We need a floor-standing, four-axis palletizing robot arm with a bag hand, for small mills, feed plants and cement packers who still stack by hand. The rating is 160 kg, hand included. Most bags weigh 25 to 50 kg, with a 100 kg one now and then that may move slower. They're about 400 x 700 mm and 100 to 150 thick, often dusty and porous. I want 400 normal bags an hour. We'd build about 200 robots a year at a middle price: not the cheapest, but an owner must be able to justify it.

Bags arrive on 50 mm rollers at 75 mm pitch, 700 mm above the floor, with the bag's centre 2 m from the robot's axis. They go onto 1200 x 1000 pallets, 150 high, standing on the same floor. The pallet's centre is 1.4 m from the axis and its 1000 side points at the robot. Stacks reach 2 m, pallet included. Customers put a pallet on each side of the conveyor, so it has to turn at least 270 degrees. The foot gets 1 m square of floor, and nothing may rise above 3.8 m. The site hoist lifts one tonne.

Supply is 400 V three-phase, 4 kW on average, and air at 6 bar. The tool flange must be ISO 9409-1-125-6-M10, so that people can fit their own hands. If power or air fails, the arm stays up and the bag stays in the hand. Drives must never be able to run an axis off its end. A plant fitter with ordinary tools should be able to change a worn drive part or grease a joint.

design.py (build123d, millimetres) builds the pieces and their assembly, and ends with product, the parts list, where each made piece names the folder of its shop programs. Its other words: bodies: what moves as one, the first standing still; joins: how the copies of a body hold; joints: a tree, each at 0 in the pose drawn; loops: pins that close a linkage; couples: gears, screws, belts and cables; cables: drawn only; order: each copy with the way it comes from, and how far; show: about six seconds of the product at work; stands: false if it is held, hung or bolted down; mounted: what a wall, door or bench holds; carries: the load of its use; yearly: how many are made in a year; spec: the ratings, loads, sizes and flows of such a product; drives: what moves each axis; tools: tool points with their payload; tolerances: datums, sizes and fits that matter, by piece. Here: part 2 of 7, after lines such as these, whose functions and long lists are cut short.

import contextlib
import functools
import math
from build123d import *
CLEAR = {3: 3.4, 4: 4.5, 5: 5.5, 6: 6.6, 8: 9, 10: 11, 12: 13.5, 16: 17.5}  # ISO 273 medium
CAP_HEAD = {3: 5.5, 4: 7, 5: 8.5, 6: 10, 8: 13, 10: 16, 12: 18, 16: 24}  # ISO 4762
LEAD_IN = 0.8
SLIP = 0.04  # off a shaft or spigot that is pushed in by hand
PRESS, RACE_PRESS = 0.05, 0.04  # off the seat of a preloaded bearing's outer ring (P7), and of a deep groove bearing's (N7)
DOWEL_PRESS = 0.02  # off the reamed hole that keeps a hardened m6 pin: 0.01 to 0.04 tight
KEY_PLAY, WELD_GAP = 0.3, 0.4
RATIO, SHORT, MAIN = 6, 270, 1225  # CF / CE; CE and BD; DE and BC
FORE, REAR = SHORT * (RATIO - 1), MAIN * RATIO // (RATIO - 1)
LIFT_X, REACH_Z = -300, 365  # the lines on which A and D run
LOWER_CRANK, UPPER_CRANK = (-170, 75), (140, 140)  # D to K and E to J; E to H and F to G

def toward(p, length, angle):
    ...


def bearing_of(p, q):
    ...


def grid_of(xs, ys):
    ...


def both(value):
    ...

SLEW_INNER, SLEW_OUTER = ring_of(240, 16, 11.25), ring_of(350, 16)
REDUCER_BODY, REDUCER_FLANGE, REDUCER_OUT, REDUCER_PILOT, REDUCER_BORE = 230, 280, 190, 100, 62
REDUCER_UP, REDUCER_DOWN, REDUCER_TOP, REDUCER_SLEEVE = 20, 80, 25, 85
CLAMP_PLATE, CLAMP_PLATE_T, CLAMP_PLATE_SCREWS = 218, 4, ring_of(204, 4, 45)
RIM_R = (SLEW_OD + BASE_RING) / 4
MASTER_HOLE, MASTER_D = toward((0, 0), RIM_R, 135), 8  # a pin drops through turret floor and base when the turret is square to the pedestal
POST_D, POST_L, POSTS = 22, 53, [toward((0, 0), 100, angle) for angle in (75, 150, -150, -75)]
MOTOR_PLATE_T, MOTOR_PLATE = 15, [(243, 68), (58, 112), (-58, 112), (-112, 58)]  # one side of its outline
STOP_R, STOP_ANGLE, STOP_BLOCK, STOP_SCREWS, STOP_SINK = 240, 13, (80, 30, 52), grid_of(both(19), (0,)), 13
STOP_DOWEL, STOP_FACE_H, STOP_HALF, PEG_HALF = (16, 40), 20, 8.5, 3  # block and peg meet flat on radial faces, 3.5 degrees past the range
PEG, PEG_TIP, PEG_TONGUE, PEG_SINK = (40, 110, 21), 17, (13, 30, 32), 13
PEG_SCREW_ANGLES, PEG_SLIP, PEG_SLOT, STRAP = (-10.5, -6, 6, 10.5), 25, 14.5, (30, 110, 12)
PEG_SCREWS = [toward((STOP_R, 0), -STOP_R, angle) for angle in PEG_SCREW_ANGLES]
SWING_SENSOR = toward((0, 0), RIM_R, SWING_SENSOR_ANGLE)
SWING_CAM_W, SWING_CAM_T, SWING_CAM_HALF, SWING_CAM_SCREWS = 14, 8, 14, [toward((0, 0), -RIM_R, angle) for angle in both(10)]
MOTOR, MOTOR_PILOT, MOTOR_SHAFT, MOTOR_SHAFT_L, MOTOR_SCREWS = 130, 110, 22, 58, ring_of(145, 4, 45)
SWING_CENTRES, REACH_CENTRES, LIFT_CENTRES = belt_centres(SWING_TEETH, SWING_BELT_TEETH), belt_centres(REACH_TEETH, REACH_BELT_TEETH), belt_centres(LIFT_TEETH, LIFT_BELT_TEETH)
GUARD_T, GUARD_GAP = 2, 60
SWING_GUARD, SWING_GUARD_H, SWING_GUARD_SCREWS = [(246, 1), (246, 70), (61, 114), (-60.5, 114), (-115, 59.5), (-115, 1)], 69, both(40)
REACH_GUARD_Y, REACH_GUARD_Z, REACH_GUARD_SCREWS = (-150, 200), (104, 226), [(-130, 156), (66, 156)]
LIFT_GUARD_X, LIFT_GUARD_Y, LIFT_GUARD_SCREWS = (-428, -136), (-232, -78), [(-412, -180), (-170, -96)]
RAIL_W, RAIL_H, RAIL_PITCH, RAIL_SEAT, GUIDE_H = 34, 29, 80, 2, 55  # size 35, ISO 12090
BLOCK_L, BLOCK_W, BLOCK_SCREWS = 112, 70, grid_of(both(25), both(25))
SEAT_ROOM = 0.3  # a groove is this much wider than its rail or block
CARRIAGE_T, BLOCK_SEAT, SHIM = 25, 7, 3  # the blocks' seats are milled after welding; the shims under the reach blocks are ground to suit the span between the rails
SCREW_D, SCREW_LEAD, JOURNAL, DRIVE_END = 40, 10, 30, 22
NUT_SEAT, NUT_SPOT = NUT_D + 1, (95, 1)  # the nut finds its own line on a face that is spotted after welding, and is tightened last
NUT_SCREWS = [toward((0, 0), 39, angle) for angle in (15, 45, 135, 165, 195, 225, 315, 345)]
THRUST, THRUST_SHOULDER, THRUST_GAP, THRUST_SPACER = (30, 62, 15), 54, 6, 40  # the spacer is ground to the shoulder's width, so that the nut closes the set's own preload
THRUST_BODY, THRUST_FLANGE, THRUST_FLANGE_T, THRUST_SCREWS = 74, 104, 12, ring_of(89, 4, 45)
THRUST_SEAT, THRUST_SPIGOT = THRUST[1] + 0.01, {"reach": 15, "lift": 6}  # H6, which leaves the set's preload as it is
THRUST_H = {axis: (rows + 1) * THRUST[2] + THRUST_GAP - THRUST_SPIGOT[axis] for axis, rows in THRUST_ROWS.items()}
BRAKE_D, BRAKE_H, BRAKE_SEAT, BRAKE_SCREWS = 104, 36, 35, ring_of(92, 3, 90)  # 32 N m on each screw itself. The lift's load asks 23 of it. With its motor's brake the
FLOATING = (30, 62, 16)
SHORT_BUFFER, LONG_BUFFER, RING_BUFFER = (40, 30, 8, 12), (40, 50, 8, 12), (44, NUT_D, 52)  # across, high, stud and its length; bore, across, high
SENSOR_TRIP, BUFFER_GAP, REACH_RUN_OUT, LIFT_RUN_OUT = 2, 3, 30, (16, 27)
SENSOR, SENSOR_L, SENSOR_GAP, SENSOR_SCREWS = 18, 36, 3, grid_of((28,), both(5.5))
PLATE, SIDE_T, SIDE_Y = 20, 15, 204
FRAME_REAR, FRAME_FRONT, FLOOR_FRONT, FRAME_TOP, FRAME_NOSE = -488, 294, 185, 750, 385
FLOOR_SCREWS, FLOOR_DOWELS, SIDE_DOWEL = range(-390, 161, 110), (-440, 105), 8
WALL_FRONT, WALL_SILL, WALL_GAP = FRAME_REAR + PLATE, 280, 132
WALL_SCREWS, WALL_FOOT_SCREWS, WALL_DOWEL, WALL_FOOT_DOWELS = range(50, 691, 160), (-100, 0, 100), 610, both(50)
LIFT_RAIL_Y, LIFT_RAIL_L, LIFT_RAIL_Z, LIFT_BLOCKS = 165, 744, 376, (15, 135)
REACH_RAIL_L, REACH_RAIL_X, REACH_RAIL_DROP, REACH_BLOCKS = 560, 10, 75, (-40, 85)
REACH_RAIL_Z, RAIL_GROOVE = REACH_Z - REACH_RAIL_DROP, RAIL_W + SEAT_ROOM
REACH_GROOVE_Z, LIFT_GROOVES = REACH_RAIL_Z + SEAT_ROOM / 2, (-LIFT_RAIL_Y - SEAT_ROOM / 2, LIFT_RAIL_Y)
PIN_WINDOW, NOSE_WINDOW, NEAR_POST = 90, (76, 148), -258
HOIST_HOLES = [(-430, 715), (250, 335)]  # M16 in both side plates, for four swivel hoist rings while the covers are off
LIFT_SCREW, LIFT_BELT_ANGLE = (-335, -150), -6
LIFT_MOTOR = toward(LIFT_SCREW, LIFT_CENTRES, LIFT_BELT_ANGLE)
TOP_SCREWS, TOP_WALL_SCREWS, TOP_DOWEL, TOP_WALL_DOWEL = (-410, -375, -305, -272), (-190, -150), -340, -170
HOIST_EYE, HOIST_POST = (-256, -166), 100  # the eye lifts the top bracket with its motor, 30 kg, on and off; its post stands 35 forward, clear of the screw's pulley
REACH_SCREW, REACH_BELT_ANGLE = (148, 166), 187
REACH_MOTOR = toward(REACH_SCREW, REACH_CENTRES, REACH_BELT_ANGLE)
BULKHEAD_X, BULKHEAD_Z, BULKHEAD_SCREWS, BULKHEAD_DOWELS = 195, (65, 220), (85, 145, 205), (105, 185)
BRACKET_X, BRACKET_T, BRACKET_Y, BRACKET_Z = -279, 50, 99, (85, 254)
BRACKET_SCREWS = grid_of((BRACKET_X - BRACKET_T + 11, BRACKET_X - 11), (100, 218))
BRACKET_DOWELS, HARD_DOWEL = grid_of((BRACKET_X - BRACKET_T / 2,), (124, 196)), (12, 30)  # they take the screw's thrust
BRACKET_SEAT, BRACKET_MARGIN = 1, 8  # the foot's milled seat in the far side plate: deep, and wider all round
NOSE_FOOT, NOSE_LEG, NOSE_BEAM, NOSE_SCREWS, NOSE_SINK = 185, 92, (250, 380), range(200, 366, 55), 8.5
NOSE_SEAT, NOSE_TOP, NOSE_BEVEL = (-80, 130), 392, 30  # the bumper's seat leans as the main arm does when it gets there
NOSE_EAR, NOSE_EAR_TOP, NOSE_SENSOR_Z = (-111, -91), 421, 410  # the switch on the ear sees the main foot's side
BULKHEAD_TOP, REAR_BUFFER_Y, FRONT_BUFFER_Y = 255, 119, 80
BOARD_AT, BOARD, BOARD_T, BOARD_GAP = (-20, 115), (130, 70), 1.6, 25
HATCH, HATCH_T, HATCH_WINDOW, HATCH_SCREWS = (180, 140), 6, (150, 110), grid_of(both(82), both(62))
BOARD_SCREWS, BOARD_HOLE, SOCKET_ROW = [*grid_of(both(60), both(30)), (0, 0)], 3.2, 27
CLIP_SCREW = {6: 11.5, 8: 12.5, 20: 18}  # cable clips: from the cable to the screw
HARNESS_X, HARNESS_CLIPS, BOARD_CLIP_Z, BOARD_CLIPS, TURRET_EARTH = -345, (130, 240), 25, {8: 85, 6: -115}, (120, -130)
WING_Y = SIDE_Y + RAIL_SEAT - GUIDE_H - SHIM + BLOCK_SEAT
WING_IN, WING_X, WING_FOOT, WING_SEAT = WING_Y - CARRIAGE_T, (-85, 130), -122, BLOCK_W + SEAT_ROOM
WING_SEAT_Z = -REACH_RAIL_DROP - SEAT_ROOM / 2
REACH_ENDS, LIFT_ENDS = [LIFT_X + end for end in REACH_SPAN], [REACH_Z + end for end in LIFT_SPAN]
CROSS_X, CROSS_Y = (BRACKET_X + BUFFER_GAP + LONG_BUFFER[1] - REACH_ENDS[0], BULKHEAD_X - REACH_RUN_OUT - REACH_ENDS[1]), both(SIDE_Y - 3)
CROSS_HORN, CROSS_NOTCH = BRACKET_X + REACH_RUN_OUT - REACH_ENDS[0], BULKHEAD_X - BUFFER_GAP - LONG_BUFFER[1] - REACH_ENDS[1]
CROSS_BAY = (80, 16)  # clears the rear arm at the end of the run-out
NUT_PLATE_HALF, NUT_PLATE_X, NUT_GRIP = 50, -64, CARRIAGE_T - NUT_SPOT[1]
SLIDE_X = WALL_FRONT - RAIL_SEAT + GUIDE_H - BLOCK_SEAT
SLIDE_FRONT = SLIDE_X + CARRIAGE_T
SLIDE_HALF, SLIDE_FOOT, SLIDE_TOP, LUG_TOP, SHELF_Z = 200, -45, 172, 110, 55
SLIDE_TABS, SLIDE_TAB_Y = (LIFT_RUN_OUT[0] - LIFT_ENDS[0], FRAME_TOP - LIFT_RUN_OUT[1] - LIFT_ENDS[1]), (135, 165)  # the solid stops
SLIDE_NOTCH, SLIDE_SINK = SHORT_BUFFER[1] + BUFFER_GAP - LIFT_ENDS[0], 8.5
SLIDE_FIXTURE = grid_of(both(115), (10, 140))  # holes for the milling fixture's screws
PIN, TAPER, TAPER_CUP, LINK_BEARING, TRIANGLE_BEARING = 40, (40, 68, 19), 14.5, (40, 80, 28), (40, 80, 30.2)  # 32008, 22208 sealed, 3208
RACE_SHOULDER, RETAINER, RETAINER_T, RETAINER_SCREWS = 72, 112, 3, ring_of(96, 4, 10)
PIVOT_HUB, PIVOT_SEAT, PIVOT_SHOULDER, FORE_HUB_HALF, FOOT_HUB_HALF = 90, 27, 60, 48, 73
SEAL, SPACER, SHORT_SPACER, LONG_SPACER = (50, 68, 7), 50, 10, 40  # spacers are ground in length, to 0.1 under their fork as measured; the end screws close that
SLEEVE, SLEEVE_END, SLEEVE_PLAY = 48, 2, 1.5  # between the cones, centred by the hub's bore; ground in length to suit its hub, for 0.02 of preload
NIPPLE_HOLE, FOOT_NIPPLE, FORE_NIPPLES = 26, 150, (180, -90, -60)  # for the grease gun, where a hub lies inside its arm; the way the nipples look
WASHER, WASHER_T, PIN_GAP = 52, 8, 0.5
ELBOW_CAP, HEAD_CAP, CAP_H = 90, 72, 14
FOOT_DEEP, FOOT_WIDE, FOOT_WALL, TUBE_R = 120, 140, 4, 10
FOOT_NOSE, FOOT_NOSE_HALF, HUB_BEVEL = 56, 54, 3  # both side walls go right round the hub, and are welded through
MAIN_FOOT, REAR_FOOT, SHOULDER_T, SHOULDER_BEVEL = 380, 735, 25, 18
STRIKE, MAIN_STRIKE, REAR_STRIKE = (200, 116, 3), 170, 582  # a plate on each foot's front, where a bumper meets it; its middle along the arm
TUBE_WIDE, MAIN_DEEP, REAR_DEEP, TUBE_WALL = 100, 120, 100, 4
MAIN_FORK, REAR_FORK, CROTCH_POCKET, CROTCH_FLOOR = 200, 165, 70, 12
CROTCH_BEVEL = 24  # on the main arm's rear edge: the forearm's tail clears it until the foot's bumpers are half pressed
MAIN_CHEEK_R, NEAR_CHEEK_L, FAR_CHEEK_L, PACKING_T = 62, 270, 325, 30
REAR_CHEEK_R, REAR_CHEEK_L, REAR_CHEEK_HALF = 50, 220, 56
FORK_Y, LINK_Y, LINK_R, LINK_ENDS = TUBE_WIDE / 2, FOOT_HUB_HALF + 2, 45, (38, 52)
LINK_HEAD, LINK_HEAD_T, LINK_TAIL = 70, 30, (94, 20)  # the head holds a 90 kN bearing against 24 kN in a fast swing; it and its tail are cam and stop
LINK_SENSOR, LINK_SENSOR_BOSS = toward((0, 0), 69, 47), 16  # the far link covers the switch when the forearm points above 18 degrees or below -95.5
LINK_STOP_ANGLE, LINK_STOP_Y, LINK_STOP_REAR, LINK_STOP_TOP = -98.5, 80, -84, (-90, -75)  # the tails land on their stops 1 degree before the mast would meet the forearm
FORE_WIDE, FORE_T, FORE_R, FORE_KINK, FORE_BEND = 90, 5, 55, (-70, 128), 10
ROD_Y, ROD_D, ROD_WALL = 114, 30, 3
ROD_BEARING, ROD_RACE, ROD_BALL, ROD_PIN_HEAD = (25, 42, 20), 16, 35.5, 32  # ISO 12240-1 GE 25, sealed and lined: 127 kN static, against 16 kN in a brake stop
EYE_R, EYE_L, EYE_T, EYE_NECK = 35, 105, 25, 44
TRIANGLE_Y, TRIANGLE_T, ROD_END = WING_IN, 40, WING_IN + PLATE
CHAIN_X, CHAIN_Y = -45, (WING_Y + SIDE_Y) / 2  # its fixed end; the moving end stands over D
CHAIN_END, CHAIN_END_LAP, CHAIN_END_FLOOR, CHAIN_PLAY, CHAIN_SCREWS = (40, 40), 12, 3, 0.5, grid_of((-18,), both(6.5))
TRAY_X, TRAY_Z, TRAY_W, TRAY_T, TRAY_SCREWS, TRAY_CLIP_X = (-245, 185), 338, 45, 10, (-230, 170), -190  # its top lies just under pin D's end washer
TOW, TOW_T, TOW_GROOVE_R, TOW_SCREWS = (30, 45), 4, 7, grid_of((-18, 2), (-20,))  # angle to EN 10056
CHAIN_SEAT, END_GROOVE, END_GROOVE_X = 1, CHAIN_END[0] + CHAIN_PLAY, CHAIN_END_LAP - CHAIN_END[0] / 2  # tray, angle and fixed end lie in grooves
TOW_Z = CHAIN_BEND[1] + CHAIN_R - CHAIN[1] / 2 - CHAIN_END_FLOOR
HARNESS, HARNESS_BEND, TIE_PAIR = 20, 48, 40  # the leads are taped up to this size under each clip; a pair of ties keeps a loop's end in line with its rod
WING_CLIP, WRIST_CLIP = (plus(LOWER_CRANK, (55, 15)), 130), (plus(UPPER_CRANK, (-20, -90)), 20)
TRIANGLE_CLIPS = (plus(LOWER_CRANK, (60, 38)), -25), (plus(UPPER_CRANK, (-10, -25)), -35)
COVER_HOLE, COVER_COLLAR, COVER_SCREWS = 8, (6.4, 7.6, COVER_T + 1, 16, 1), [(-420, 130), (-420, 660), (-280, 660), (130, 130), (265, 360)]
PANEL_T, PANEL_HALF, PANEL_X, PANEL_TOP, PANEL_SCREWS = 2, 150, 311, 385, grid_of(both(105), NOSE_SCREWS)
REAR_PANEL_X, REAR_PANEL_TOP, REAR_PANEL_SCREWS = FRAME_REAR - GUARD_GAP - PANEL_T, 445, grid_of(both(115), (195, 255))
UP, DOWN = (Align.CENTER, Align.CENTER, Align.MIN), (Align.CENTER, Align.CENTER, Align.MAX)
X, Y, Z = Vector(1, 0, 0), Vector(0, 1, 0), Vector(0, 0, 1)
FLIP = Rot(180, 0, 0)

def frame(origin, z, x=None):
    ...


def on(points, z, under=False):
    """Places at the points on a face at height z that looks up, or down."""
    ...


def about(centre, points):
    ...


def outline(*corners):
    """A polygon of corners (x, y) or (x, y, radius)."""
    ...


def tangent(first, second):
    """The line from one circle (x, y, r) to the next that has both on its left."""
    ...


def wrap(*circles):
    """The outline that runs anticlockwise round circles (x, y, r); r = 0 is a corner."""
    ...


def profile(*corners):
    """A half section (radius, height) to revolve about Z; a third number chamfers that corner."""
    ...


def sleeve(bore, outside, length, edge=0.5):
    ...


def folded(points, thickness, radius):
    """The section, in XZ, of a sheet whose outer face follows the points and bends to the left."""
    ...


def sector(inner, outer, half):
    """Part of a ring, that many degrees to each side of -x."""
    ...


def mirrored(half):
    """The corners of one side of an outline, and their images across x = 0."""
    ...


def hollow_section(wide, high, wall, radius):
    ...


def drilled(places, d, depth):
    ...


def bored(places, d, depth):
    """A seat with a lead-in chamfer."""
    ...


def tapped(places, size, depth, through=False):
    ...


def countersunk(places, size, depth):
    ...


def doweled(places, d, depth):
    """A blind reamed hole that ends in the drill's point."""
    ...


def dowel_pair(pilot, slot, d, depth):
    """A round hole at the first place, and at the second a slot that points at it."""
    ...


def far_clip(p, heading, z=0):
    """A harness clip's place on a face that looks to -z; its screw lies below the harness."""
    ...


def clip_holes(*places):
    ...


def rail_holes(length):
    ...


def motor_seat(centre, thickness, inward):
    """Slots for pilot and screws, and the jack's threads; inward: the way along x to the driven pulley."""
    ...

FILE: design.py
def swing_plate(thickness, bore):
    with BuildPart() as plate:
        extrude(outline(*[(x, y, 4) for x, y in MOTOR_PLATE], *[(x, -y, 4) for x, y in MOTOR_PLATE[::-1]]), amount=thickness)
        drilled([Pos(0, 0, thickness)], bore, thickness)
        drilled(on(POSTS, thickness), CLEAR[10], thickness)
    return plate.part


def swing_guard_screws(out):
    return edge_places(MOTOR_PLATE[1][1] + out, SWING_GUARD_SCREWS, MOTOR_PLATE_T / 2)


def make_swing_motor_plate():
    with BuildPart() as plate:
        add(swing_plate(MOTOR_PLATE_T, 80))
        motor_seat((SWING_CENTRES, 0), MOTOR_PLATE_T, -1)
        tapped(swing_guard_screws(0), 6, 13)
    return plate.part


def make_swing_guard_lid():
    return swing_plate(GUARD_T, REDUCER_SLEEVE + 10)


def make_swing_guard():
    """Holed along both edges, so that it fits either side."""
    with BuildPart() as guard:
        extrude(folded(SWING_GUARD, GUARD_T, GUARD_T), amount=SWING_GUARD_H / 2, both=True)
        drilled(on(grid_of(SWING_GUARD_SCREWS, both((SWING_GUARD_H - MOTOR_PLATE_T) / 2)), SWING_GUARD[2][1]), CLEAR[6], GUARD_T)
    return guard.part


def make_motor_post():
    with BuildPart() as post:
        revolve(sleeve(CLEAR[10], POST_D, POST_L))
    return post.part


def wedge(half, wide):
    """The part of a strip, that wide, between two radii of the swing axis, which stands at x = STOP_R."""
    outer, inner = ((STOP_R + x) * math.tan(math.radians(half)) for x in (wide / 2, -wide / 2))
    return [(-wide / 2, -outer), (wide / 2, -inner), (wide / 2, inner), (-wide / 2, outer)]


def make_stop_block():
    long, wide, high = STOP_BLOCK
    with BuildPart() as block:
        Box(long, wide, high - STOP_FACE_H, align=UP)
        extrude(Rot(0, 0, 90) * outline(*wedge(STOP_HALF, wide)), amount=high)
        drilled(on(STOP_SCREWS, high), CLEAR[12], high)
        drilled(on(STOP_SCREWS, high), CAP_HEAD[12] + 1, STOP_SINK)
        drilled([FLIP], STOP_DOWEL[0], STOP_DOWEL[1] / 2 + 2)
    return block.part


def make_stop_peg():
    """About the middle of the face that lies under the turret's floor."""
    with BuildPart() as peg:
        Box(*PEG, align=DOWN)
        extrude(outline(*wedge(PEG_HALF, PEG[0])), amount=-PEG[2] - PEG_TIP)
        Box(*PEG_TONGUE, align=UP)
        drilled(on(PEG_SCREWS, -PEG[2], under=True), CLEAR[10], PEG[2])
        drilled(on(PEG_SCREWS, -PEG[2], under=True), CAP_HEAD[10] + 1, PEG_SINK)
    return peg.part


def make_stop_strap():
    with BuildPart() as strap:
        with BuildSketch():
            RectangleRounded(*STRAP[:2], 4)
            RectangleRounded(PEG_TONGUE[0] + 1, PEG_TONGUE[1] + 0.4, 0.5, mode=Mode.SUBTRACT)
        extrude(amount=STRAP[2])
        tapped(on(PEG_SCREWS, STRAP[2]), 10, STRAP[2], through=True)
    return strap.part


def make_swing_cam():
    with BuildPart() as cam:
        extrude(sector(RIM_R - SWING_CAM_W / 2, RIM_R + SWING_CAM_W / 2, SWING_CAM_HALF), amount=SWING_CAM_T)
        countersunk(on(SWING_CAM_SCREWS, SWING_CAM_T), 5, SWING_CAM_T)
    return cam.part


# ================================================================ turret frame
FLOOR_BUFFER = (SLIDE_X + CARRIAGE_T / 2, 0)
LOW_SENSOR = frame((SLIDE_FRONT + SENSOR_GAP, LIFT_ENDS[0] + SLIDE_FOOT - SENSOR_TRIP, SIDE_T), Z, X)
NEAR_SENSORS = [*[frame((end + edge + trip, REACH_Z + WING_FOOT - PLATE - SENSOR_GAP, 0), -Z, -Y) for end, edge, trip in zip(REACH_ENDS, CROSS_X, both(SENSOR_TRIP))],
                frame((SLIDE_FRONT + SENSOR_GAP, LIFT_ENDS[1] + SLIDE_TOP + SENSOR_TRIP, 0), -Z, X)]
WALL_X = FRAME_REAR + PLATE / 2
SIDE_HOLES = [*grid_of(FLOOR_SCREWS, (-PLATE / 2,)), *grid_of((WALL_X,), WALL_SCREWS)]
BULKHEAD_HOLES, BULKHEAD_PINS = (grid_of((BULKHEAD_X + PLATE / 2,), heights) for heights in (BULKHEAD_SCREWS, BULKHEAD_DOWELS))
WALL_PIN, WALL_FOOT_PINS, FLOOR_PINS = (WALL_X, WALL_DOWEL), grid_of((WALL_X,), WALL_FOOT_DOWELS), grid_of(FLOOR_DOWELS, (-PLATE / 2,))
REACH_BRAKE_TURN = Rot(0, 0, -90)  # its lead looks down
NEAR_CLIPS = [(d, frame((x, BOARD_CLIP_Z, 0), -Z, Y)) for d, x in BOARD_CLIPS.items()]
FAR_CLIPS = [(HARNESS, frame((HARNESS_X, z, SIDE_T), Z, -X)) for z in HARNESS_CLIPS]
TRAY_HOLES, TRAY_CLIP = grid_of(TRAY_SCREWS, (TRAY_Z - TRAY_T / 2,)), frame((TRAY_CLIP_X, CHAIN_Y - SIDE_Y - CHAIN_SEAT, 0), Z, Y)
TRAY_SEAT = Pos(CHAIN_X, CHAIN_Y - SIDE_Y - CHAIN_SEAT, -CHAIN_END_FLOOR)


def edge_places(half, points, z, along_x=True):
    """Places on both edges of a plate, at y = -half and half, or at x = -half and half."""
    return [frame((p, way * half, z), way * Y) if along_x else frame((way * half, p, z), way * X) for way in both(1) for p in points]


def make_turret_floor():
    with BuildPart() as floor:
        extrude(outline((FRAME_REAR, -SIDE_Y), (FLOOR_FRONT, -SIDE_Y), (FLOOR_FRONT, SIDE_Y), (FRAME_REAR, SIDE_Y)), amount=PLATE)
        with BuildSketch():
            with Locations((LIFT_X, 0)):
                RectangleRounded(*NOSE_WINDOW, 5)
            add(sector(STOP_R - PEG_SLOT / 2, STOP_R + PEG_SLOT / 2, PEG_SCREW_ANGLES[-1] + PEG_SLIP + 2))
        extrude(amount=PLATE, mode=Mode.SUBTRACT)
        bored([FLIP], REDUCER_OUT, PLATE)
        bored(on([LIFT_SCREW], PLATE), THRUST_BODY, PLATE)
        drilled(on(SLEW_INNER, PLATE), CLEAR[12], PLATE)
        drilled(on(grid_of((WALL_X,), WALL_FOOT_SCREWS), PLATE), CLEAR[10], PLATE)
        drilled(on([SWING_SENSOR], PLATE), 12.5, PLATE)
        drilled(on([MASTER_HOLE], PLATE), MASTER_D, PLATE)
        dowel_pair(*on(WALL_FOOT_PINS, PLATE), SIDE_DOWEL, PLATE)
        tapped(on([FLOOR_BUFFER, *about(LIFT_SCREW, THRUST_SCREWS)], PLATE), 8, PLATE, through=True)
        tapped(on([TURRET_EARTH, *CLAMP_PLATE_SCREWS], PLATE), 6, PLATE, through=True)
        tapped(edge_places(SIDE_Y, FLOOR_SCREWS, PLATE / 2), 10, 23)
        doweled(edge_places(SIDE_Y, FLOOR_DOWELS, PLATE / 2), SIDE_DOWEL - DOWEL_PRESS, 16)
    return floor.part


def side_plate(top, inner):
    """What both side plates share; top: the corners of the upper edge; inner: the height of the face that looks in."""
    with BuildPart() as plate:
        extrude(outline((FRAME_REAR - 6, -PLATE, 10), (FLOOR_FRONT + 10, -PLATE), (FRAME_FRONT, 165), (FRAME_FRONT, FRAME_NOSE), *top, (FRAME_REAR - 6, FRAME_TOP, 10)), amount=SIDE_T)
        drilled(on([(LIFT_X, REACH_RAIL_Z + 8)], SIDE_T), PIN_WINDOW, SIDE_T)
        with BuildSketch(Plane.XY.offset(inner)):
            with Locations((LIFT_X, REACH_GROOVE_Z - RAIL_GROOVE / 2)):
                RectangleRounded(FRAME_FRONT - LIFT_X + 20, RAIL_GROOVE, 7, align=Align.MIN)
        extrude(amount=RAIL_SEAT, both=True, mode=Mode.SUBTRACT)
        tapped(on([(REACH_RAIL_X + x, REACH_RAIL_Z) for x in rail_holes(REACH_RAIL_L)], SIDE_T), 8, SIDE_T, through=True)
        drilled(on(SIDE_HOLES + BULKHEAD_HOLES, SIDE_T), CLEAR[10], SIDE_T)
        drilled(on([WALL_PIN], SIDE_T), SIDE_DOWEL - DOWEL_PRESS, SIDE_T)
        for pins in (FLOOR_PINS, BULKHEAD_PINS):
            dowel_pair(*on(pins, SIDE_T), SIDE_DOWEL, SIDE_T)
        tapped(on(COVER_SCREWS, SIDE_T), 6, SIDE_T, through=True)
        tapped(on(HOIST_HOLES, SIDE_T), 16, SIDE_T, through=True)
        tapped([frame((FRAME_FRONT, z, SIDE_T / 2), X) for z in NOSE_SCREWS], 8, 16)
    return plate.part


def make_near_side_plate():
    with BuildPart() as plate:
        add(side_plate([(240, FRAME_NOSE), (200, 330, 20), (NEAR_POST, 330, 20), (NEAR_POST, FRAME_TOP)], 0))
        extrude(outline((-390, 400, 25), (-300, 400, 25), (-300, 620, 25), (-390, 620, 25)), amount=SIDE_T, mode=Mode.SUBTRACT)
        tapped([frame((x, FRAME_TOP, SIDE_T / 2), Y) for x in TOP_SCREWS], 8, 18)
        doweled([frame((TOP_DOWEL, FRAME_TOP, SIDE_T / 2), Y)], SIDE_DOWEL, 12)
        tapped([sensor * at for sensor in NEAR_SENSORS for at in on(SENSOR_SCREWS, 0)], 3, SIDE_T, through=True)
        with BuildSketch():
            with Locations(BOARD_AT):
                RectangleRounded(*HATCH_WINDOW, 10)
        extrude(amount=SIDE_T, mode=Mode.SUBTRACT)
        tapped(on(about(BOARD_AT, HATCH_SCREWS), SIDE_T), 6, SIDE_T, through=True)
        tapped([at * Pos(CLIP_SCREW[d], 0, 0) for d, at in NEAR_CLIPS], 5, SIDE_T, through=True)
    return plate.part


def make_board_hatch():
    """Carries the junction board, which comes out with it through the side plate."""
    with BuildPart() as plate:
        with BuildSketch():
            RectangleRounded(*HATCH, 8)
        extrude(amount=HATCH_T)
        drilled(on(HATCH_SCREWS, HATCH_T), CLEAR[6], HATCH_T)
        tapped(on(BOARD_SCREWS, HATCH_T), 3, HATCH_T, through=True)
    return plate.part


def make_far_side_plate():
    with BuildPart() as plate:
        add(side_plate([(185, FRAME_NOSE, 20), (-100, FRAME_TOP, 40)], SIDE_T))
        extrude(outline((-200, 335, 20), (130, 335, 20), (-200, 700, 20)), amount=SIDE_T, mode=Mode.SUBTRACT)
        extrude(outline((-390, 400, 25), (-260, 400, 25), (-260, 620, 25), (-390, 620, 25)), amount=SIDE_T, mode=Mode.SUBTRACT)
        extrude(outline((-170, 50, 40), (90, 50, 40), (90, 220, 40), (-170, 220, 40)), amount=SIDE_T, mode=Mode.SUBTRACT)
        with BuildSketch(Plane.XY.offset(SIDE_T)):
            with Locations((BRACKET_X - BRACKET_T / 2, sum(BRACKET_Z) / 2)):
                RectangleRounded(BRACKET_T + 2 * BRACKET_MARGIN, BRACKET_Z[1] - BRACKET_Z[0] + 2 * BRACKET_MARGIN, 7)
        extrude(amount=-BRACKET_SEAT, mode=Mode.SUBTRACT)
        drilled(on(BRACKET_SCREWS, SIDE_T), CLEAR[12], SIDE_T)
        drilled(on(BRACKET_DOWELS, SIDE_T), HARD_DOWEL[0] - DOWEL_PRESS, SIDE_T)
        tapped([LOW_SENSOR * at for at in on(SENSOR_SCREWS, 0)], 3, SIDE_T, through=True)
        tapped([at * Pos(CLIP_SCREW[d], 0, 0) for d, at in FAR_CLIPS], 5, SIDE_T, through=True)
        with BuildSketch(Plane.XY.offset(SIDE_T)):
            with Locations((sum(TRAY_X) / 2, TRAY_Z - TRAY_T / 2)):
                RectangleRounded(TRAY_X[1] - TRAY_X[0] + TRAY_T, TRAY_T + SEAT_ROOM, TRAY_T / 2)
        extrude(amount=-CHAIN_SEAT, mode=Mode.SUBTRACT)
        drilled(on(TRAY_HOLES, SIDE_T), CLEAR[5], SIDE_T)
    return plate.part


def make_chain_tray():
    """About the edge of its top that meets the side plate. The chain's fixed end lies in the groove, so that the links lie flat."""
    with BuildPart() as tray:
        with Locations((TRAY_X[0], 0)):
            Box(TRAY_X[1] - TRAY_X[0], TRAY_W, TRAY_T, align=(Align.MIN, Align.MAX, Align.MAX))
        with Locations((CHAIN_X + END_GROOVE_X, -TRAY_W / 2)):
            Box(END_GROOVE, TRAY_W, CHAIN_END_FLOOR, align=DOWN, mode=Mode.SUBTRACT)
        tapped([TRAY_SEAT * at for at in on(CHAIN_SCREWS, 0)], 4, TRAY_T, through=True)
        tapped([TRAY_CLIP * Pos(CLIP_SCREW[HARNESS], 0, 0)], 5, TRAY_T, through=True)
        tapped([frame((x, 0, -TRAY_T / 2), Y) for x in TRAY_SCREWS], 5, 14)
    return tray.part

def make_rear_wall():
    with BuildPart() as wall:
        extrude(outline(*mirrored([(SIDE_Y, 0), (SIDE_Y, FRAME_TOP), (WALL_GAP, FRAME_TOP), (WALL_GAP, WALL_SILL, 30)])), amount=PLATE)
        extrude(outline((-90, 70, 40), (90, 70, 40), (90, 210, 40), (-90, 210, 40)), amount=PLATE, mode=Mode.SUBTRACT)
        with Locations(*on(grid_of(LIFT_GROOVES, (FRAME_TOP / 2,)), PLATE)):
            Box(RAIL_GROOVE, FRAME_TOP, RAIL_SEAT, align=DOWN, mode=Mode.SUBTRACT)
        tapped(on(grid_of(both(LIFT_RAIL_Y), [LIFT_RAIL_Z + z for z in rail_holes(LIFT_RAIL_L)]), PLATE), 8, PLATE, through=True)
        tapped(on(REAR_PANEL_SCREWS, PLATE), 6, PLATE, through=True)
        tapped(edge_places(SIDE_Y, WALL_SCREWS, PLATE / 2, along_x=False), 10, 23)
        tapped([frame((y, 0, PLATE / 2), -Y) for y in WALL_FOOT_SCREWS], 10, 23)
        tapped([frame((y, FRAME_TOP, PLATE / 2), Y) for y in TOP_WALL_SCREWS], 8, 18)
        doweled(edge_places(SIDE_Y, (WALL_DOWEL,), PLATE / 2, along_x=False), SIDE_DOWEL, 16)
        doweled([frame((TOP_WALL_DOWEL, FRAME_TOP, PLATE / 2), Y)], SIDE_DOWEL, 12)
        doweled([frame((y, 0, PLATE / 2), -Y) for y in WALL_FOOT_DOWELS], SIDE_DOWEL - DOWEL_PRESS, 12)
    return wall.part


def make_bulkhead():
    low, high = BULKHEAD_Z
    with BuildPart() as plate:
        extrude(outline((-SIDE_Y, low), (SIDE_Y, low), (SIDE_Y, high), (125, high, 10), (105, BULKHEAD_TOP, 10), (-105, BULKHEAD_TOP, 10), (-125, high, 10), (-SIDE_Y, high)), amount=PLATE)
        motor_seat(REACH_MOTOR, PLATE, 1)
        bored(on([REACH_SCREW], PLATE), FLOATING[1], PLATE)
        tapped(on(REACH_GUARD_SCREWS, PLATE), 6, PLATE, through=True)
        tapped([Pos(*REACH_SCREW) * REACH_BRAKE_TURN * at for at in on(BRAKE_SCREWS, PLATE)], 5, PLATE, through=True)
        tapped(edge_places(SIDE_Y, BULKHEAD_SCREWS, PLATE / 2, along_x=False), 10, 18)
        doweled(edge_places(SIDE_Y, BULKHEAD_DOWELS, PLATE / 2, along_x=False), SIDE_DOWEL - DOWEL_PRESS, 16)
    return plate.part


BRACKET_FOOT, BRACKET_PIN_DEPTH = SIDE_Y + BRACKET_SEAT, 17
BRACKET_HOLES, BRACKET_PINS = ([frame((BRACKET_FOOT, z, x - BRACKET_X + BRACKET_T), X) for x, z in points] for points in (BRACKET_SCREWS, BRACKET_DOWELS))


def make_screw_bracket():
    """Foot and flange face are milled square to each other."""
    with BuildPart() as block:
        with Locations((BRACKET_Y, BRACKET_Z[0], 0)):
            Box(BRACKET_FOOT - BRACKET_Y, BRACKET_Z[1] - BRACKET_Z[0], BRACKET_T, align=Align.MIN)
        bored(on([REACH_SCREW], BRACKET_T), THRUST_BODY, BRACKET_T)
        tapped(on(about(REACH_SCREW, THRUST_SCREWS), BRACKET_T), 8, 16)
        tapped(BRACKET_HOLES, 12, 25)
        dowel_pair(*BRACKET_PINS, HARD_DOWEL[0], BRACKET_PIN_DEPTH)
    return block.part


NOSE_HALF, NOSE_DROP = SIDE_Y + SIDE_T + 3, SIDE_T * math.tan(math.radians(NOSE_BEVEL))
NOSE_HOLES = grid_of(both(SIDE_Y + SIDE_T / 2), NOSE_SCREWS)
NOSE_SENSOR = frame((-FOOT_WIDE / 2 - SENSOR_GAP, NOSE_SENSOR_Z, 0), -Z, -X)
NOSE_BUMPER = frame((sum(NOSE_SEAT) / 2, NOSE_TOP - NOSE_DROP / 2, SIDE_T / 2), Y, X) * Rot(-NOSE_BEVEL, 0, 0)


def make_nose_plate():
    """Ties the side plates' noses together, and carries the front panel, the main arm's bumper and its switch."""
    (low, high), (near, far), (ear, root) = NOSE_BEAM, NOSE_SEAT, NOSE_EAR
    legs = mirrored([(NOSE_HALF, high, 4), (NOSE_HALF, NOSE_FOOT, 8), (NOSE_LEG, NOSE_FOOT, 8), (NOSE_LEG, low, 20)])
    with BuildPart() as plate:
        extrude(outline(*legs, (ear, high, 4), (ear, NOSE_EAR_TOP, 2), (root, NOSE_EAR_TOP, 2), (root, high, 3), (near, high, 3), (near, NOSE_TOP), (far, NOSE_TOP), (far, high, 3)), amount=SIDE_T)
        with Locations(NOSE_BUMPER):
            Box(far - near + 2, 2 * SIDE_T, SIDE_T, align=UP, mode=Mode.SUBTRACT)
        drilled(on(NOSE_HOLES, SIDE_T), CLEAR[8], SIDE_T)
        drilled(on(NOSE_HOLES, SIDE_T), CAP_HEAD[8] + 1, NOSE_SINK)
        tapped(on(PANEL_SCREWS, SIDE_T), 6, SIDE_T, through=True)
        tapped([NOSE_SENSOR * at for at in on(SENSOR_SCREWS, 0)], 3, 9)
    return plate.part


TOP_HOLES = [*grid_of(TOP_SCREWS, (-SIDE_Y - SIDE_T / 2,)), *grid_of((WALL_X,), TOP_WALL_SCREWS)]
TOP_PINS = [(TOP_DOWEL, -SIDE_Y - SIDE_T / 2), (WALL_X, TOP_WALL_DOWEL)]


def make_top_bracket():
    rear, front, near, far = FRAME_REAR - 4, LIFT_MOTOR[0] + MOTOR / 2 + 7, -232, -84
    with BuildPart() as plate:
        extrude(outline((rear, near, 8), (front, near, 8), (front, far, 8), (rear, far, 8)), amount=PLATE)
        motor_seat(LIFT_MOTOR, PLATE, -1)
        bored(on([LIFT_SCREW], PLATE), FLOATING[1], PLATE)
        drilled(on(TOP_HOLES, PLATE), CLEAR[8], PLATE)
        drilled(on(TOP_PINS, PLATE), SIDE_DOWEL - DOWEL_PRESS, PLATE)
        tapped(on([HOIST_EYE], PLATE), 12, PLATE, through=True)
        tapped(on(LIFT_GUARD_SCREWS, PLATE), 6, PLATE, through=True)
        tapped(on(about(LIFT_SCREW, BRAKE_SCREWS), PLATE), 5, PLATE, through=True)
    return plate.part


REACH_GUARD_H = REACH_GUARD_Z[1] - REACH_GUARD_Z[0]
REACH_GUARD = [(0, GUARD_GAP), (0, 0), (REACH_GUARD_H, 0), (REACH_GUARD_H, GUARD_GAP)]
LIFT_GUARD_L, LIFT_GUARD_W, LIFT_GUARD_H = LIFT_GUARD_X[1] - LIFT_GUARD_X[0], LIFT_GUARD_Y[1] - LIFT_GUARD_Y[0], GUARD_GAP - 1
*LIFT_GUARD_HOLES, LIFT_GUARD_POST = [(x - LIFT_GUARD_X[0], LIFT_GUARD_Y[1] - y) for x, y in (*LIFT_GUARD_SCREWS, HOIST_EYE)]
GUARD_RELIEF = 2 * GUARD_T + 1


def make_reach_guard():
    with BuildPart() as guard:
        extrude(Pos(0, REACH_GUARD_Y[0], 0) * folded(REACH_GUARD, GUARD_T, GUARD_T), amount=REACH_GUARD_Y[1] - REACH_GUARD_Y[0], dir=Y)
        drilled(on([(z - REACH_GUARD_Z[0], y) for y, z in REACH_GUARD_SCREWS], GUARD_T), CLEAR[6], GUARD_T)
    return guard.part


def make_lift_guard():
    """A roof with skirts at both ends and toward the arm; the cover closes the fourth side."""
    ends = folded([(0, LIFT_GUARD_H), (0, 0), (LIFT_GUARD_L, 0), (LIFT_GUARD_L, LIFT_GUARD_H)], GUARD_T, GUARD_T)
    skirt = folded([(0, LIFT_GUARD_H), (0, 0), (LIFT_GUARD_W, 0)], GUARD_T, GUARD_T)
    with BuildPart() as guard:
        extrude(Pos(0, GUARD_RELIEF, 0) * ends, amount=LIFT_GUARD_W - GUARD_RELIEF, dir=Y)
        extrude(Pos(GUARD_RELIEF, 0, 0) * Rot(0, 0, 90) * skirt, amount=LIFT_GUARD_L - 2 * GUARD_RELIEF, dir=X)
        drilled(on(LIFT_GUARD_HOLES, GUARD_T), CLEAR[6], GUARD_T)
        drilled(on([LIFT_GUARD_POST], GUARD_T), 24, GUARD_T)
    return guard.part


def thrust_housing(axis):
    seat, shoulder, body = THRUST_SEAT / 2, THRUST_SHOULDER / 2, (THRUST_BODY - SLIP) / 2
    foot, top = -THRUST_SPIGOT[axis], THRUST_H[axis]
    low, high = top - THRUST[2] - THRUST_GAP, top - THRUST[2]
    with BuildPart() as housing:
        revolve(profile((seat, foot, LEAD_IN), (body, foot, LEAD_IN), (body, 0), (THRUST_FLANGE / 2, 0, 0.5), (THRUST_FLANGE / 2, THRUST_FLANGE_T, 0.5), (body, THRUST_FLANGE_T),
                        (body, top, LEAD_IN), (seat, top, LEAD_IN), (seat, high), (shoulder, high), (shoulder, low), (seat, low)))
        drilled(on(THRUST_SCREWS, THRUST_FLANGE_T), CLEAR[8], THRUST_FLANGE_T)
    return housing.part


def make_thrust_housing():
    return thrust_housing("reach")


def make_lift_thrust_housing():
    return thrust_housing("lift")


def make_thrust_spacer(stock=0):
    with BuildPart() as spacer:
        revolve(Pos(0, 0, -stock) * sleeve(JOURNAL + 0.1, THRUST_SPACER, THRUST_GAP + 2 * stock, 0.5 + stock))
    return spacer.part


# ================================================================ carriages
WING_HOLES = [p for x in REACH_BLOCKS for p in about((x, -REACH_RAIL_DROP), BLOCK_SCREWS)]
SLIDE_HOLES = [p for centre in grid_of(both(LIFT_RAIL_Y), LIFT_BLOCKS) for p in about(centre, BLOCK_SCREWS)]
REACH_NUT = (REACH_SCREW[0], REACH_SCREW[1] - REACH_Z)
LIFT_NUT = (LIFT_SCREW[0] - LIFT_X, LIFT_SCREW[1])
LUG_L = LIFT_X - SLIDE_FRONT


def pin_seat(mouth, thickness=PLATE):
    """A pin's bore through a plate, with the recess for its end washer at the mouth."""
    land = PLATE - WASHER_T
    drilled([mouth], WASHER + 1, thickness - land)
    bored([mouth * Pos(0, 0, land - thickness)], PIN, land)


def wing_seat(outer):
    with Locations((0, WING_SEAT_Z, outer)):
        Box(4 * WING_X[1], WING_SEAT, 2 * BLOCK_SEAT, mode=Mode.SUBTRACT)


def make_near_wing():
    with BuildPart() as wing:
        extrude(wrap((WING_X[0], WING_FOOT, 0), (WING_X[1], WING_FOOT, 0), (WING_X[1] - 10, -25, 10), (0, 0, LINK_R), (WING_X[0] + 10, -25, 10)), amount=CARRIAGE_T)
        pin_seat(Pos(0, 0, CARRIAGE_T), CARRIAGE_T)
        wing_seat(CARRIAGE_T)
        drilled(on(WING_HOLES, CARRIAGE_T), CLEAR[8], CARRIAGE_T)
    return wing.part


def make_far_wing():
    with BuildPart() as wing:
        extrude(wrap((WING_X[0], WING_FOOT, 0), (WING_X[1], WING_FOOT, 0), (WING_X[1] - 10, -25, 10), (*LINK_SENSOR, LINK_SENSOR_BOSS), (*LOWER_CRANK, 30), (WING_X[0] - 20, -30, -20)), amount=CARRIAGE_T)
        pin_seat(FLIP, CARRIAGE_T)
        wing_seat(0)
        drilled(on([LOWER_CRANK], CARRIAGE_T), ROD_BEARING[0], CARRIAGE_T)
        drilled(on([LOWER_CRANK], 0, under=True), ROD_PIN_HEAD + 2, WING_Y - ROD_END)
        drilled(on([LINK_SENSOR], CARRIAGE_T), 12.5, CARRIAGE_T)
        drilled(on(WING_HOLES, CARRIAGE_T), CLEAR[8], CARRIAGE_T)
        with BuildSketch():
            with Locations((END_GROOVE_X, TOW_Z - REACH_Z - TOW[0] - TOW_GROOVE_R)):
                RectangleRounded(END_GROOVE, 3 * TOW[0], TOW_GROOVE_R, align=(Align.CENTER, Align.MIN))
        extrude(amount=CHAIN_SEAT, mode=Mode.SUBTRACT)
        tapped(on(about((0, TOW_Z - REACH_Z), TOW_SCREWS), CHAIN_SEAT, under=True), 5, 10)
        clip_holes(far_clip(*WING_CLIP))
    return wing.part


TOW_SEAT, TOW_HOLES = frame((0, CHAIN_Y - WING_Y + CHAIN_SEAT, 0), -X, Z), [frame((-z, TOW_T, x), Y) for x, z in TOW_SCREWS]


def make_tow_angle():
    """About its corner: the leg along x lies on the far wing, and the one along y carries the chain's moving end."""
    with BuildPart() as angle:
        extrude(Plane.XY.offset(CHAIN_END_LAP) * outline((0, 0), (TOW[0], 0), (TOW[0], TOW_T), (TOW_T, TOW_T), (TOW_T, TOW[1]), (0, TOW[1])), amount=-CHAIN_END[0])
        drilled(TOW_HOLES, CLEAR[5], TOW_T)
        tapped([TOW_SEAT * at for at in on(CHAIN_SCREWS, 0)], 4, TOW_T, through=True)
    return angle.part


def make_guide_shim():
    with BuildPart() as shim:
        with BuildSketch():
            with Locations((sum(REACH_BLOCKS) / 2, -REACH_RAIL_DROP)):
                RectangleRounded(205, BLOCK_W - 2, 3)
        extrude(amount=SHIM)
        drilled(on(WING_HOLES, SHIM), CLEAR[8], SHIM)
    return shim.part


def make_link_stop():
    """About D. Its face lies along the link's tail; the hole lets a guide block's screw and its key through."""
    hub, tip = tangent((0, 0, LINK_ENDS[1]), (*toward((0, 0), LINK_TAIL[0], LINK_STOP_ANGLE), LINK_TAIL[1]))
    face = [(hub[0] + (tip[0] - hub[0]) * (z - hub[1]) / (tip[1] - hub[1]), z) for z in (WING_FOOT, LINK_STOP_TOP[1])]
    with BuildPart() as block:
        extrude(outline((LINK_STOP_REAR, WING_FOOT), face[0], (*face[1], 2), (LINK_STOP_REAR, LINK_STOP_TOP[0], 4)), amount=CARRIAGE_T)
        drilled(on(WING_HOLES[:1], CARRIAGE_T), CAP_HEAD[8] + 2, CARRIAGE_T)
    return block.part


CROSS_BUFFERS = [frame((CROSS_X[0], REAR_BUFFER_Y, PLATE / 2), -X), frame((CROSS_NOTCH, FRONT_BUFFER_Y, PLATE / 2), X)]


def make_cross_plate():
    (rear, front), (near, far), notch, horn = CROSS_X, CROSS_Y, [FRONT_BUFFER_Y + y for y in both(30)], WING_Y + 15
    bay, deep = CROSS_BAY
    with BuildPart() as plate:
        extrude(outline((rear, near, 2), (front, near, 2), (front, notch[0], 2), (CROSS_NOTCH, notch[0], 6), (CROSS_NOTCH, notch[1], 6), (front, notch[1], 2), (front, far, 2),
                        (CROSS_HORN, far, 2), (CROSS_HORN, horn, 2), (rear, horn, 6), (rear, bay, 2), (rear + deep, bay, 6), (rear + deep, -bay, 6), (rear, -bay, 2)), amount=PLATE)
        extrude(outline((-45, -70, 25), (15, -70, 25), (15, 30, 25), (-45, 30, 25)), amount=PLATE, mode=Mode.SUBTRACT)
        tapped(CROSS_BUFFERS, LONG_BUFFER[2], LONG_BUFFER[3] + 2)
    return plate.part


def nut_seat():
    drilled([Pos(0, 0, CARRIAGE_T)], *NUT_SPOT)
    drilled([Pos(0, 0, NUT_GRIP)], NUT_SEAT, NUT_GRIP)
    tapped(on(NUT_SCREWS, NUT_GRIP), 8, NUT_GRIP, through=True)


def make_reach_nut_plate():
    top = WING_FOOT - PLATE - REACH_NUT[1]
    with BuildPart() as plate:
        extrude(outline((-NUT_PLATE_HALF, -45, 20), (NUT_PLATE_HALF, -45, 20), (NUT_PLATE_HALF, top), (-NUT_PLATE_HALF, top)), amount=CARRIAGE_T)
        nut_seat()
    return plate.part


SLIDE_SEAT_Y = LIFT_RAIL_Y - (BLOCK_W + SLIP) / 2


def make_slide_plate():
    (low, high), (inner, outer) = SLIDE_TABS, SLIDE_TAB_Y
    half = [(28, SLIDE_NOTCH, 6), (40, SLIDE_FOOT, 6), (inner - 4, SLIDE_FOOT), (inner, low), (outer, low), (outer + 4, SLIDE_FOOT), (SLIDE_HALF, SLIDE_FOOT, 2), (SLIDE_HALF, SLIDE_TOP, 2),
            (outer, SLIDE_TOP, 2), (outer, high, 2), (inner, high, 2), (inner, SLIDE_TOP, 2), (100, SLIDE_TOP, 6), (100, LUG_TOP + 10), (LINK_Y - 1, LUG_TOP + 10), (LINK_Y - 1, 45, 10)]
    with BuildPart() as plate:
        extrude(outline(*mirrored(half)), amount=CARRIAGE_T)
        with Locations(*[(way * (SLIDE_SEAT_Y + BLOCK_W), 0, 0) for way in both(1)]):
            Box(2 * BLOCK_W, 2 * SLIDE_HALF + 20, BLOCK_SEAT, align=UP, mode=Mode.SUBTRACT)
        drilled(on(SLIDE_HOLES, CARRIAGE_T), CLEAR[8], CARRIAGE_T)
        drilled(on(SLIDE_HOLES, CARRIAGE_T), 14, SLIDE_SINK)
        drilled(on(SLIDE_FIXTURE, CARRIAGE_T), CLEAR[6], CARRIAGE_T)
    return plate.part


def make_lift_lug():
    with BuildPart() as lug:
        extrude(wrap((-LUG_L, SLIDE_FOOT, 0), (0, 0, LINK_R), (0, SHELF_Z + 20, 20), (-LUG_L, LUG_TOP, 0)), amount=PLATE)
        pin_seat(Pos(0, 0, PLATE))
    return lug.part


def make_far_lift_lug():
    with BuildPart() as lug:
        add(mirror(make_lift_lug(), Plane.XY.offset(PLATE / 2), mode=Mode.PRIVATE))
    return lug.part


def make_nut_shelf():
    rear, far = -LUG_L - LIFT_NUT[0], -LINK_Y - PLATE - LIFT_NUT[1]
    with BuildPart() as shelf:
        extrude(outline((-NUT_PLATE_HALF, rear), (far, rear), (far, 45), (-NUT_PLATE_HALF, 45, 25)), amount=CARRIAGE_T)
        nut_seat()
    return shelf.part


# ================================================================ arms and pivots
def pivot_hub(half, stock=0):
    seat, floor = (TAPER[1] - PRESS) / 2 - stock, half - PIVOT_SEAT
    with BuildPart() as hub:
        revolve(profile((seat, -half, LEAD_IN + stock), (PIVOT_HUB / 2, -half, 1), (PIVOT_HUB / 2, half, 1), (seat, half, LEAD_IN + stock), (seat, floor), (PIVOT_SHOULDER / 2, floor), (PIVOT_SHOULDER / 2, -floor), (seat, -floor)))
    return hub.part


HUB_NIPPLE = frame((PIVOT_HUB / 2, 0, 0), X)


def greased_hub(half):
    with BuildPart() as hub:
        add(pivot_hub(half))
        tapped([HUB_NIPPLE], 6, PIVOT_HUB / 2, through=True)
    return hub.part


def make_foot_hub():
    return greased_hub(FOOT_HUB_HALF)


def make_forearm_hub():
    return greased_hub(FORE_HUB_HALF)


def arm_foot(length, hubs):
    with BuildPart() as foot:
        extrude(Pos(-FOOT_NOSE, 0, 0) * hollow_section(FOOT_DEEP, FOOT_WIDE, FOOT_WALL, TUBE_R), amount=FOOT_NOSE + length)
        with BuildSketch():
            Circle(FOOT_NOSE)
            Rectangle(3 * FOOT_NOSE, 2 * FOOT_NOSE_HALF, mode=Mode.INTERSECT)
            Rectangle(length + 1, FOOT_DEEP + 2, align=(Align.MIN, Align.CENTER))
        extrude(amount=FOOT_WIDE, both=True, mode=Mode.INTERSECT)
        seats = on(grid_of(hubs, (0,)), FOOT_WIDE / 2) + on(grid_of(hubs, (0,)), -FOOT_WIDE / 2, under=True)
        drilled(seats, PIVOT_HUB + WELD_GAP, FOOT_WALL)
        with Locations(*seats):
            Cone((PIVOT_HUB + WELD_GAP) / 2, (PIVOT_HUB + WELD_GAP) / 2 + HUB_BEVEL, HUB_BEVEL, align=DOWN, mode=Mode.SUBTRACT)
        for x in hubs[1:]:
            drilled([frame((x, FOOT_DEEP / 2, 0), Y)], NIPPLE_HOLE, FOOT_WALL)
    return foot.part


def make_main_foot():
    return arm_foot(MAIN_FOOT, (0,))


def make_rear_foot():
    return arm_foot(REAR_FOOT, (0, REAR - MAIN))


def make_strike_plate():
    with BuildPart() as plate:
        with BuildSketch():
            RectangleRounded(*STRIKE[:2], 8)
        extrude(amount=STRIKE[2])
    return plate.part


def make_shoulder():
    with BuildPart() as plate:
        with BuildSketch():
            RectangleRounded(FOOT_DEEP, FOOT_WIDE, TUBE_R)
            Circle(30, mode=Mode.SUBTRACT)
        extrude(amount=SHOULDER_T)
        with BuildSketch(Plane.YZ):
            with Locations(*[(y, SHOULDER_T) for y in both(FOOT_WIDE / 2)]):
                RegularPolygon(SHOULDER_BEVEL, 4)
        extrude(amount=FOOT_DEEP, both=True, mode=Mode.SUBTRACT)
    return plate.part


MAIN_TUBE_L, REAR_TUBE_L = MAIN - MAIN_FOOT - SHOULDER_T - NEAR_CHEEK_L, REAR - REAR_FOOT - SHOULDER_T - REAR_CHEEK_L
PACKING_L, PACKING_W = FAR_CHEEK_L - MAIN_FORK, MAIN_DEEP - 2 * TUBE_R


def make_main_tube():
    with BuildPart() as tube:
        extrude(hollow_section(MAIN_DEEP, TUBE_WIDE, TUBE_WALL, TUBE_R), amount=MAIN_TUBE_L)
    return tube.part


def make_rear_tube():
    with BuildPart() as tube:
        extrude(hollow_section(REAR_DEEP, TUBE_WIDE, TUBE_WALL, TUBE_R), amount=REAR_TUBE_L)
    return tube.part


def crotch(deep, length):
    """A block that fills the cheeks' whole lap: they are welded to it all round with a throat of 6, and the tube is butt-welded to its pocketed end."""
    with BuildPart() as block:
        with BuildSketch():
            RectangleRounded(deep, TUBE_WIDE, TUBE_R)
        extrude(amount=length)
        drilled([FLIP], CROTCH_POCKET, length - CROTCH_FLOOR)
    return block.part


def make_main_crotch():
    length = NEAR_CHEEK_L - MAIN_FORK
    with BuildPart() as block:
        add(crotch(MAIN_DEEP, length))
        with BuildSketch(Plane.XZ):
            with Locations((MAIN_DEEP / 2, length)):
                RegularPolygon(CROTCH_BEVEL, 4)
        extrude(amount=TUBE_WIDE, both=True, mode=Mode.SUBTRACT)
    return block.part


def make_rear_crotch():
    return crotch(REAR_DEEP, REAR_CHEEK_L - REAR_FORK)


def cheek(radius, length, half):
    with BuildPart() as plate:
        extrude(wrap((0, 0, radius), (6 - length, half - 6, 6), (6 - length, 6 - half, 6)), amount=PLATE)
        bored([Pos(0, 0, PLATE)], PIN, PLATE)
    return plate.part


def make_near_cheek():
    return cheek(MAIN_CHEEK_R, NEAR_CHEEK_L, MAIN_CHEEK_R)


def make_far_cheek():
    return cheek(MAIN_CHEEK_R, FAR_CHEEK_L, MAIN_CHEEK_R)


def make_rear_cheek():
    return cheek(REAR_CHEEK_R, REAR_CHEEK_L, REAR_CHEEK_HALF)


def make_packing():
    with BuildPart() as block:
        Box(PACKING_L, PACKING_W, PACKING_T, align=(Align.MIN, Align.CENTER, Align.CENTER))
    return block.part


def make_short_link():
    head, (tail, tip) = (SHORT, 0, LINK_ENDS[1]), LINK_TAIL
    with BuildPart() as link:
        extrude(wrap((0, 0, LINK_ENDS[0]), (SHORT / 2, -230, -200), head, (SHORT + tail, 0, tip), head, (SHORT / 2, 230, -200)), amount=LINK_HEAD_T)
        with Locations((SHORT - LINK_HEAD, 0, PLATE)):
            Box(SHORT, SHORT, LINK_HEAD_T, align=(Align.MAX, Align.CENTER, Align.MIN), mode=Mode.SUBTRACT)
        pin_seat(Pos(0, 0, PLATE))
        bored(on([(SHORT, 0)], 0, under=True), LINK_BEARING[1] - RACE_PRESS, LINK_BEARING[2])
        drilled(on([(SHORT, 0)], LINK_HEAD_T), RACE_SHOULDER, LINK_HEAD_T)
    return link.part


FORE_TAIL, FORE_TIP, FORE_CREST = (-SHORT, 0, FORE_R), (FORE, 0, FORE_R), (*FORE_KINK, FORE_BEND + FORE_T)
FORE_BACK, FORE_NAPE = tangent(FORE_TIP, FORE_CREST), tangent(FORE_CREST, FORE_TAIL)
FORE_TURN = (bearing_of(*FORE_NAPE) - bearing_of(*FORE_BACK)) % 360
FORE_SETBACK = FORE_CREST[2] * math.tan(math.radians(FORE_TURN / 2))
FORE_APEX = (math.dist(*FORE_BACK) + FORE_SETBACK, 0)
FORE_TOP_SECTION = [(0, 0), FORE_APEX, toward(FORE_APEX, math.dist(*FORE_NAPE) + FORE_SETBACK, FORE_TURN)]
FORE_INNER = FORE_WIDE - 2 * FORE_T


def make_forearm_side():
    with BuildPart() as plate:
        extrude(wrap(FORE_TAIL, FORE_TIP, FORE_CREST), amount=FORE_T)
        drilled(on(grid_of((-SHORT, 0, FORE), (0,)), FORE_T), PIVOT_HUB + WELD_GAP, FORE_T)
    return plate.part


def make_forearm_top():
    with BuildPart() as strip:
        extrude(folded(FORE_TOP_SECTION, FORE_T, FORE_BEND), amount=FORE_INNER / 2, both=True)
    return strip.part


def make_forearm_bottom():
    with BuildPart() as strip:
        Box(SHORT + FORE, FORE_INNER, FORE_T, align=(Align.MIN, Align.CENTER, Align.MIN))
        drilled(on([(SHORT, 0)], FORE_T), NIPPLE_HOLE, FORE_T)
    return strip.part


FORK_END, FOOT_END, WING_END = (y + PLATE - WASHER_T for y in (FORK_Y, LINK_Y, WING_IN))
TRIANGLE_SEAT = FORK_Y + PACKING_T + PLATE + LONG_SPACER
ELBOW_END = TRIANGLE_SEAT + TRIANGLE_BEARING[2]


def pivot_pin(span):
    length, r = span - 2 * PIN_GAP, (PIN - SLIP) / 2
    with BuildPart() as pin:
        revolve(profile((0, 0), (r, 0, 1), (r, length, 1), (0, length)))
        tapped([FLIP, Pos(0, 0, length)], 10, 27)
    return pin.part


def make_fork_pin():
    return pivot_pin(2 * FORK_END)


def make_foot_pin():
    return pivot_pin(2 * FOOT_END)


def make_reach_pin():
    return pivot_pin(2 * WING_END)

def make_elbow_pin():
    return pivot_pin(FORK_END + ELBOW_END)


def pivot_spacer(length, stock):
    """Its outer end leads the hub into the fork; a short dummy pin keeps both spacers in line until the pin pushes it out."""
    bore, r = (PIN + 0.1) / 2, SPACER / 2
    with BuildPart() as spacer:
        revolve(profile((bore, -stock, 0.5 + stock), (r, -stock, 0.5 + stock), (r, length + stock, 1.5 + stock), (bore, length + stock, LEAD_IN + stock)))
    return spacer.part


def make_short_spacer(stock=0):
    return pivot_spacer(SHORT_SPACER, stock)


def make_long_spacer(stock=0):
    return pivot_spacer(LONG_SPACER, stock)


def make_link_spacer():
    with BuildPart() as spacer:
        revolve(sleeve(PIN + 0.1, SPACER, WING_IN - LINK_Y - LINK_BEARING[2]))
    return spacer.part


def setting_sleeve(half, stock):
    bore, body, end, step = (PIN + 1) / 2, (PIVOT_SHOULDER - SLEEVE_PLAY) / 2, half - PIVOT_SEAT + stock, half - PIVOT_SEAT - SLEEVE_END
    with BuildPart() as tube:
        revolve(profile((bore, -end, 1 + stock), (SLEEVE / 2, -end), (SLEEVE / 2, -step), (body, -step, 1), (body, step, 1), (SLEEVE / 2, step), (SLEEVE / 2, end), (bore, end, 1 + stock)))
    return tube.part


def make_foot_sleeve(stock=0):
    return setting_sleeve(FOOT_HUB_HALF, stock)


def make_forearm_sleeve(stock=0):
    return setting_sleeve(FORE_HUB_HALF, stock)


def end_washer(outside, thickness, size):
    with BuildPart() as washer:
        revolve(profile((0, 0), (outside / 2, 0, 0.5), (outside / 2, thickness, 0.5), (0, thickness)))
        countersunk([Pos(0, 0, thickness)], size, thickness)
    return washer.part


def make_end_washer():
    return end_washer(WASHER, WASHER_T, 10)


def pivot_cap(outside):
    r, spigot, flat = outside / 2, (PIN - 0.1) / 2, 14
    with BuildPart() as cap:
        with BuildSketch(Plane.XZ):
            with BuildLine():
                Polyline((flat, CAP_H), (0, CAP_H), (0, -WASHER_T), (spigot - LEAD_IN, -WASHER_T), (spigot, LEAD_IN - WASHER_T), (spigot, 0), (r, 0), (r, 3))
                TangentArc((flat, CAP_H), (r, 3), tangent=(1, 0))
            make_face()
        revolve()
        countersunk([Pos(0, 0, CAP_H)], 10, CAP_H + WASHER_T)
    return cap.part


def make_elbow_cap():
    return pivot_cap(ELBOW_CAP)


def make_head_cap():
    return pivot_cap(HEAD_CAP)


# ================================================================ levelling parts
ROD_IN, ROD_OUT = ROD_Y - ROD_BEARING[2] / 2, ROD_Y + ROD_BEARING[2] / 2
EYE_SEAT = (EYE_T + ROD_RACE) / 2


def make_triangle():
    with BuildPart() as plate:
        extrude(wrap((0, 0, RETAINER / 2), (*UPPER_CRANK, 30), (*LOWER_CRANK, 30)), amount=TRIANGLE_T)
        bored([FLIP], TRIANGLE_BEARING[1] - RACE_PRESS, TRIANGLE_Y + TRIANGLE_T - TRIANGLE_SEAT)
        drilled([FLIP], RACE_SHOULDER, TRIANGLE_T)
        tapped(on(RETAINER_SCREWS, 0, under=True), 6, 15)
        cranks = on([LOWER_CRANK, UPPER_CRANK], 0, under=True)
        drilled(cranks, ROD_PIN_HEAD + 2, TRIANGLE_T - PLATE)
        drilled(cranks, ROD_BEARING[0], TRIANGLE_T)
        clip_holes(*[far_clip(*clip) for clip in TRIANGLE_CLIPS])
    return plate.part


def make_bearing_retainer():
    with BuildPart() as ring:
        Cylinder(RETAINER / 2, RETAINER_T, align=UP)
        drilled([Pos(0, 0, RETAINER_T)], RACE_SHOULDER, RETAINER_T)
        drilled(on(RETAINER_SCREWS, RETAINER_T), CLEAR[6], RETAINER_T)
    return ring.part
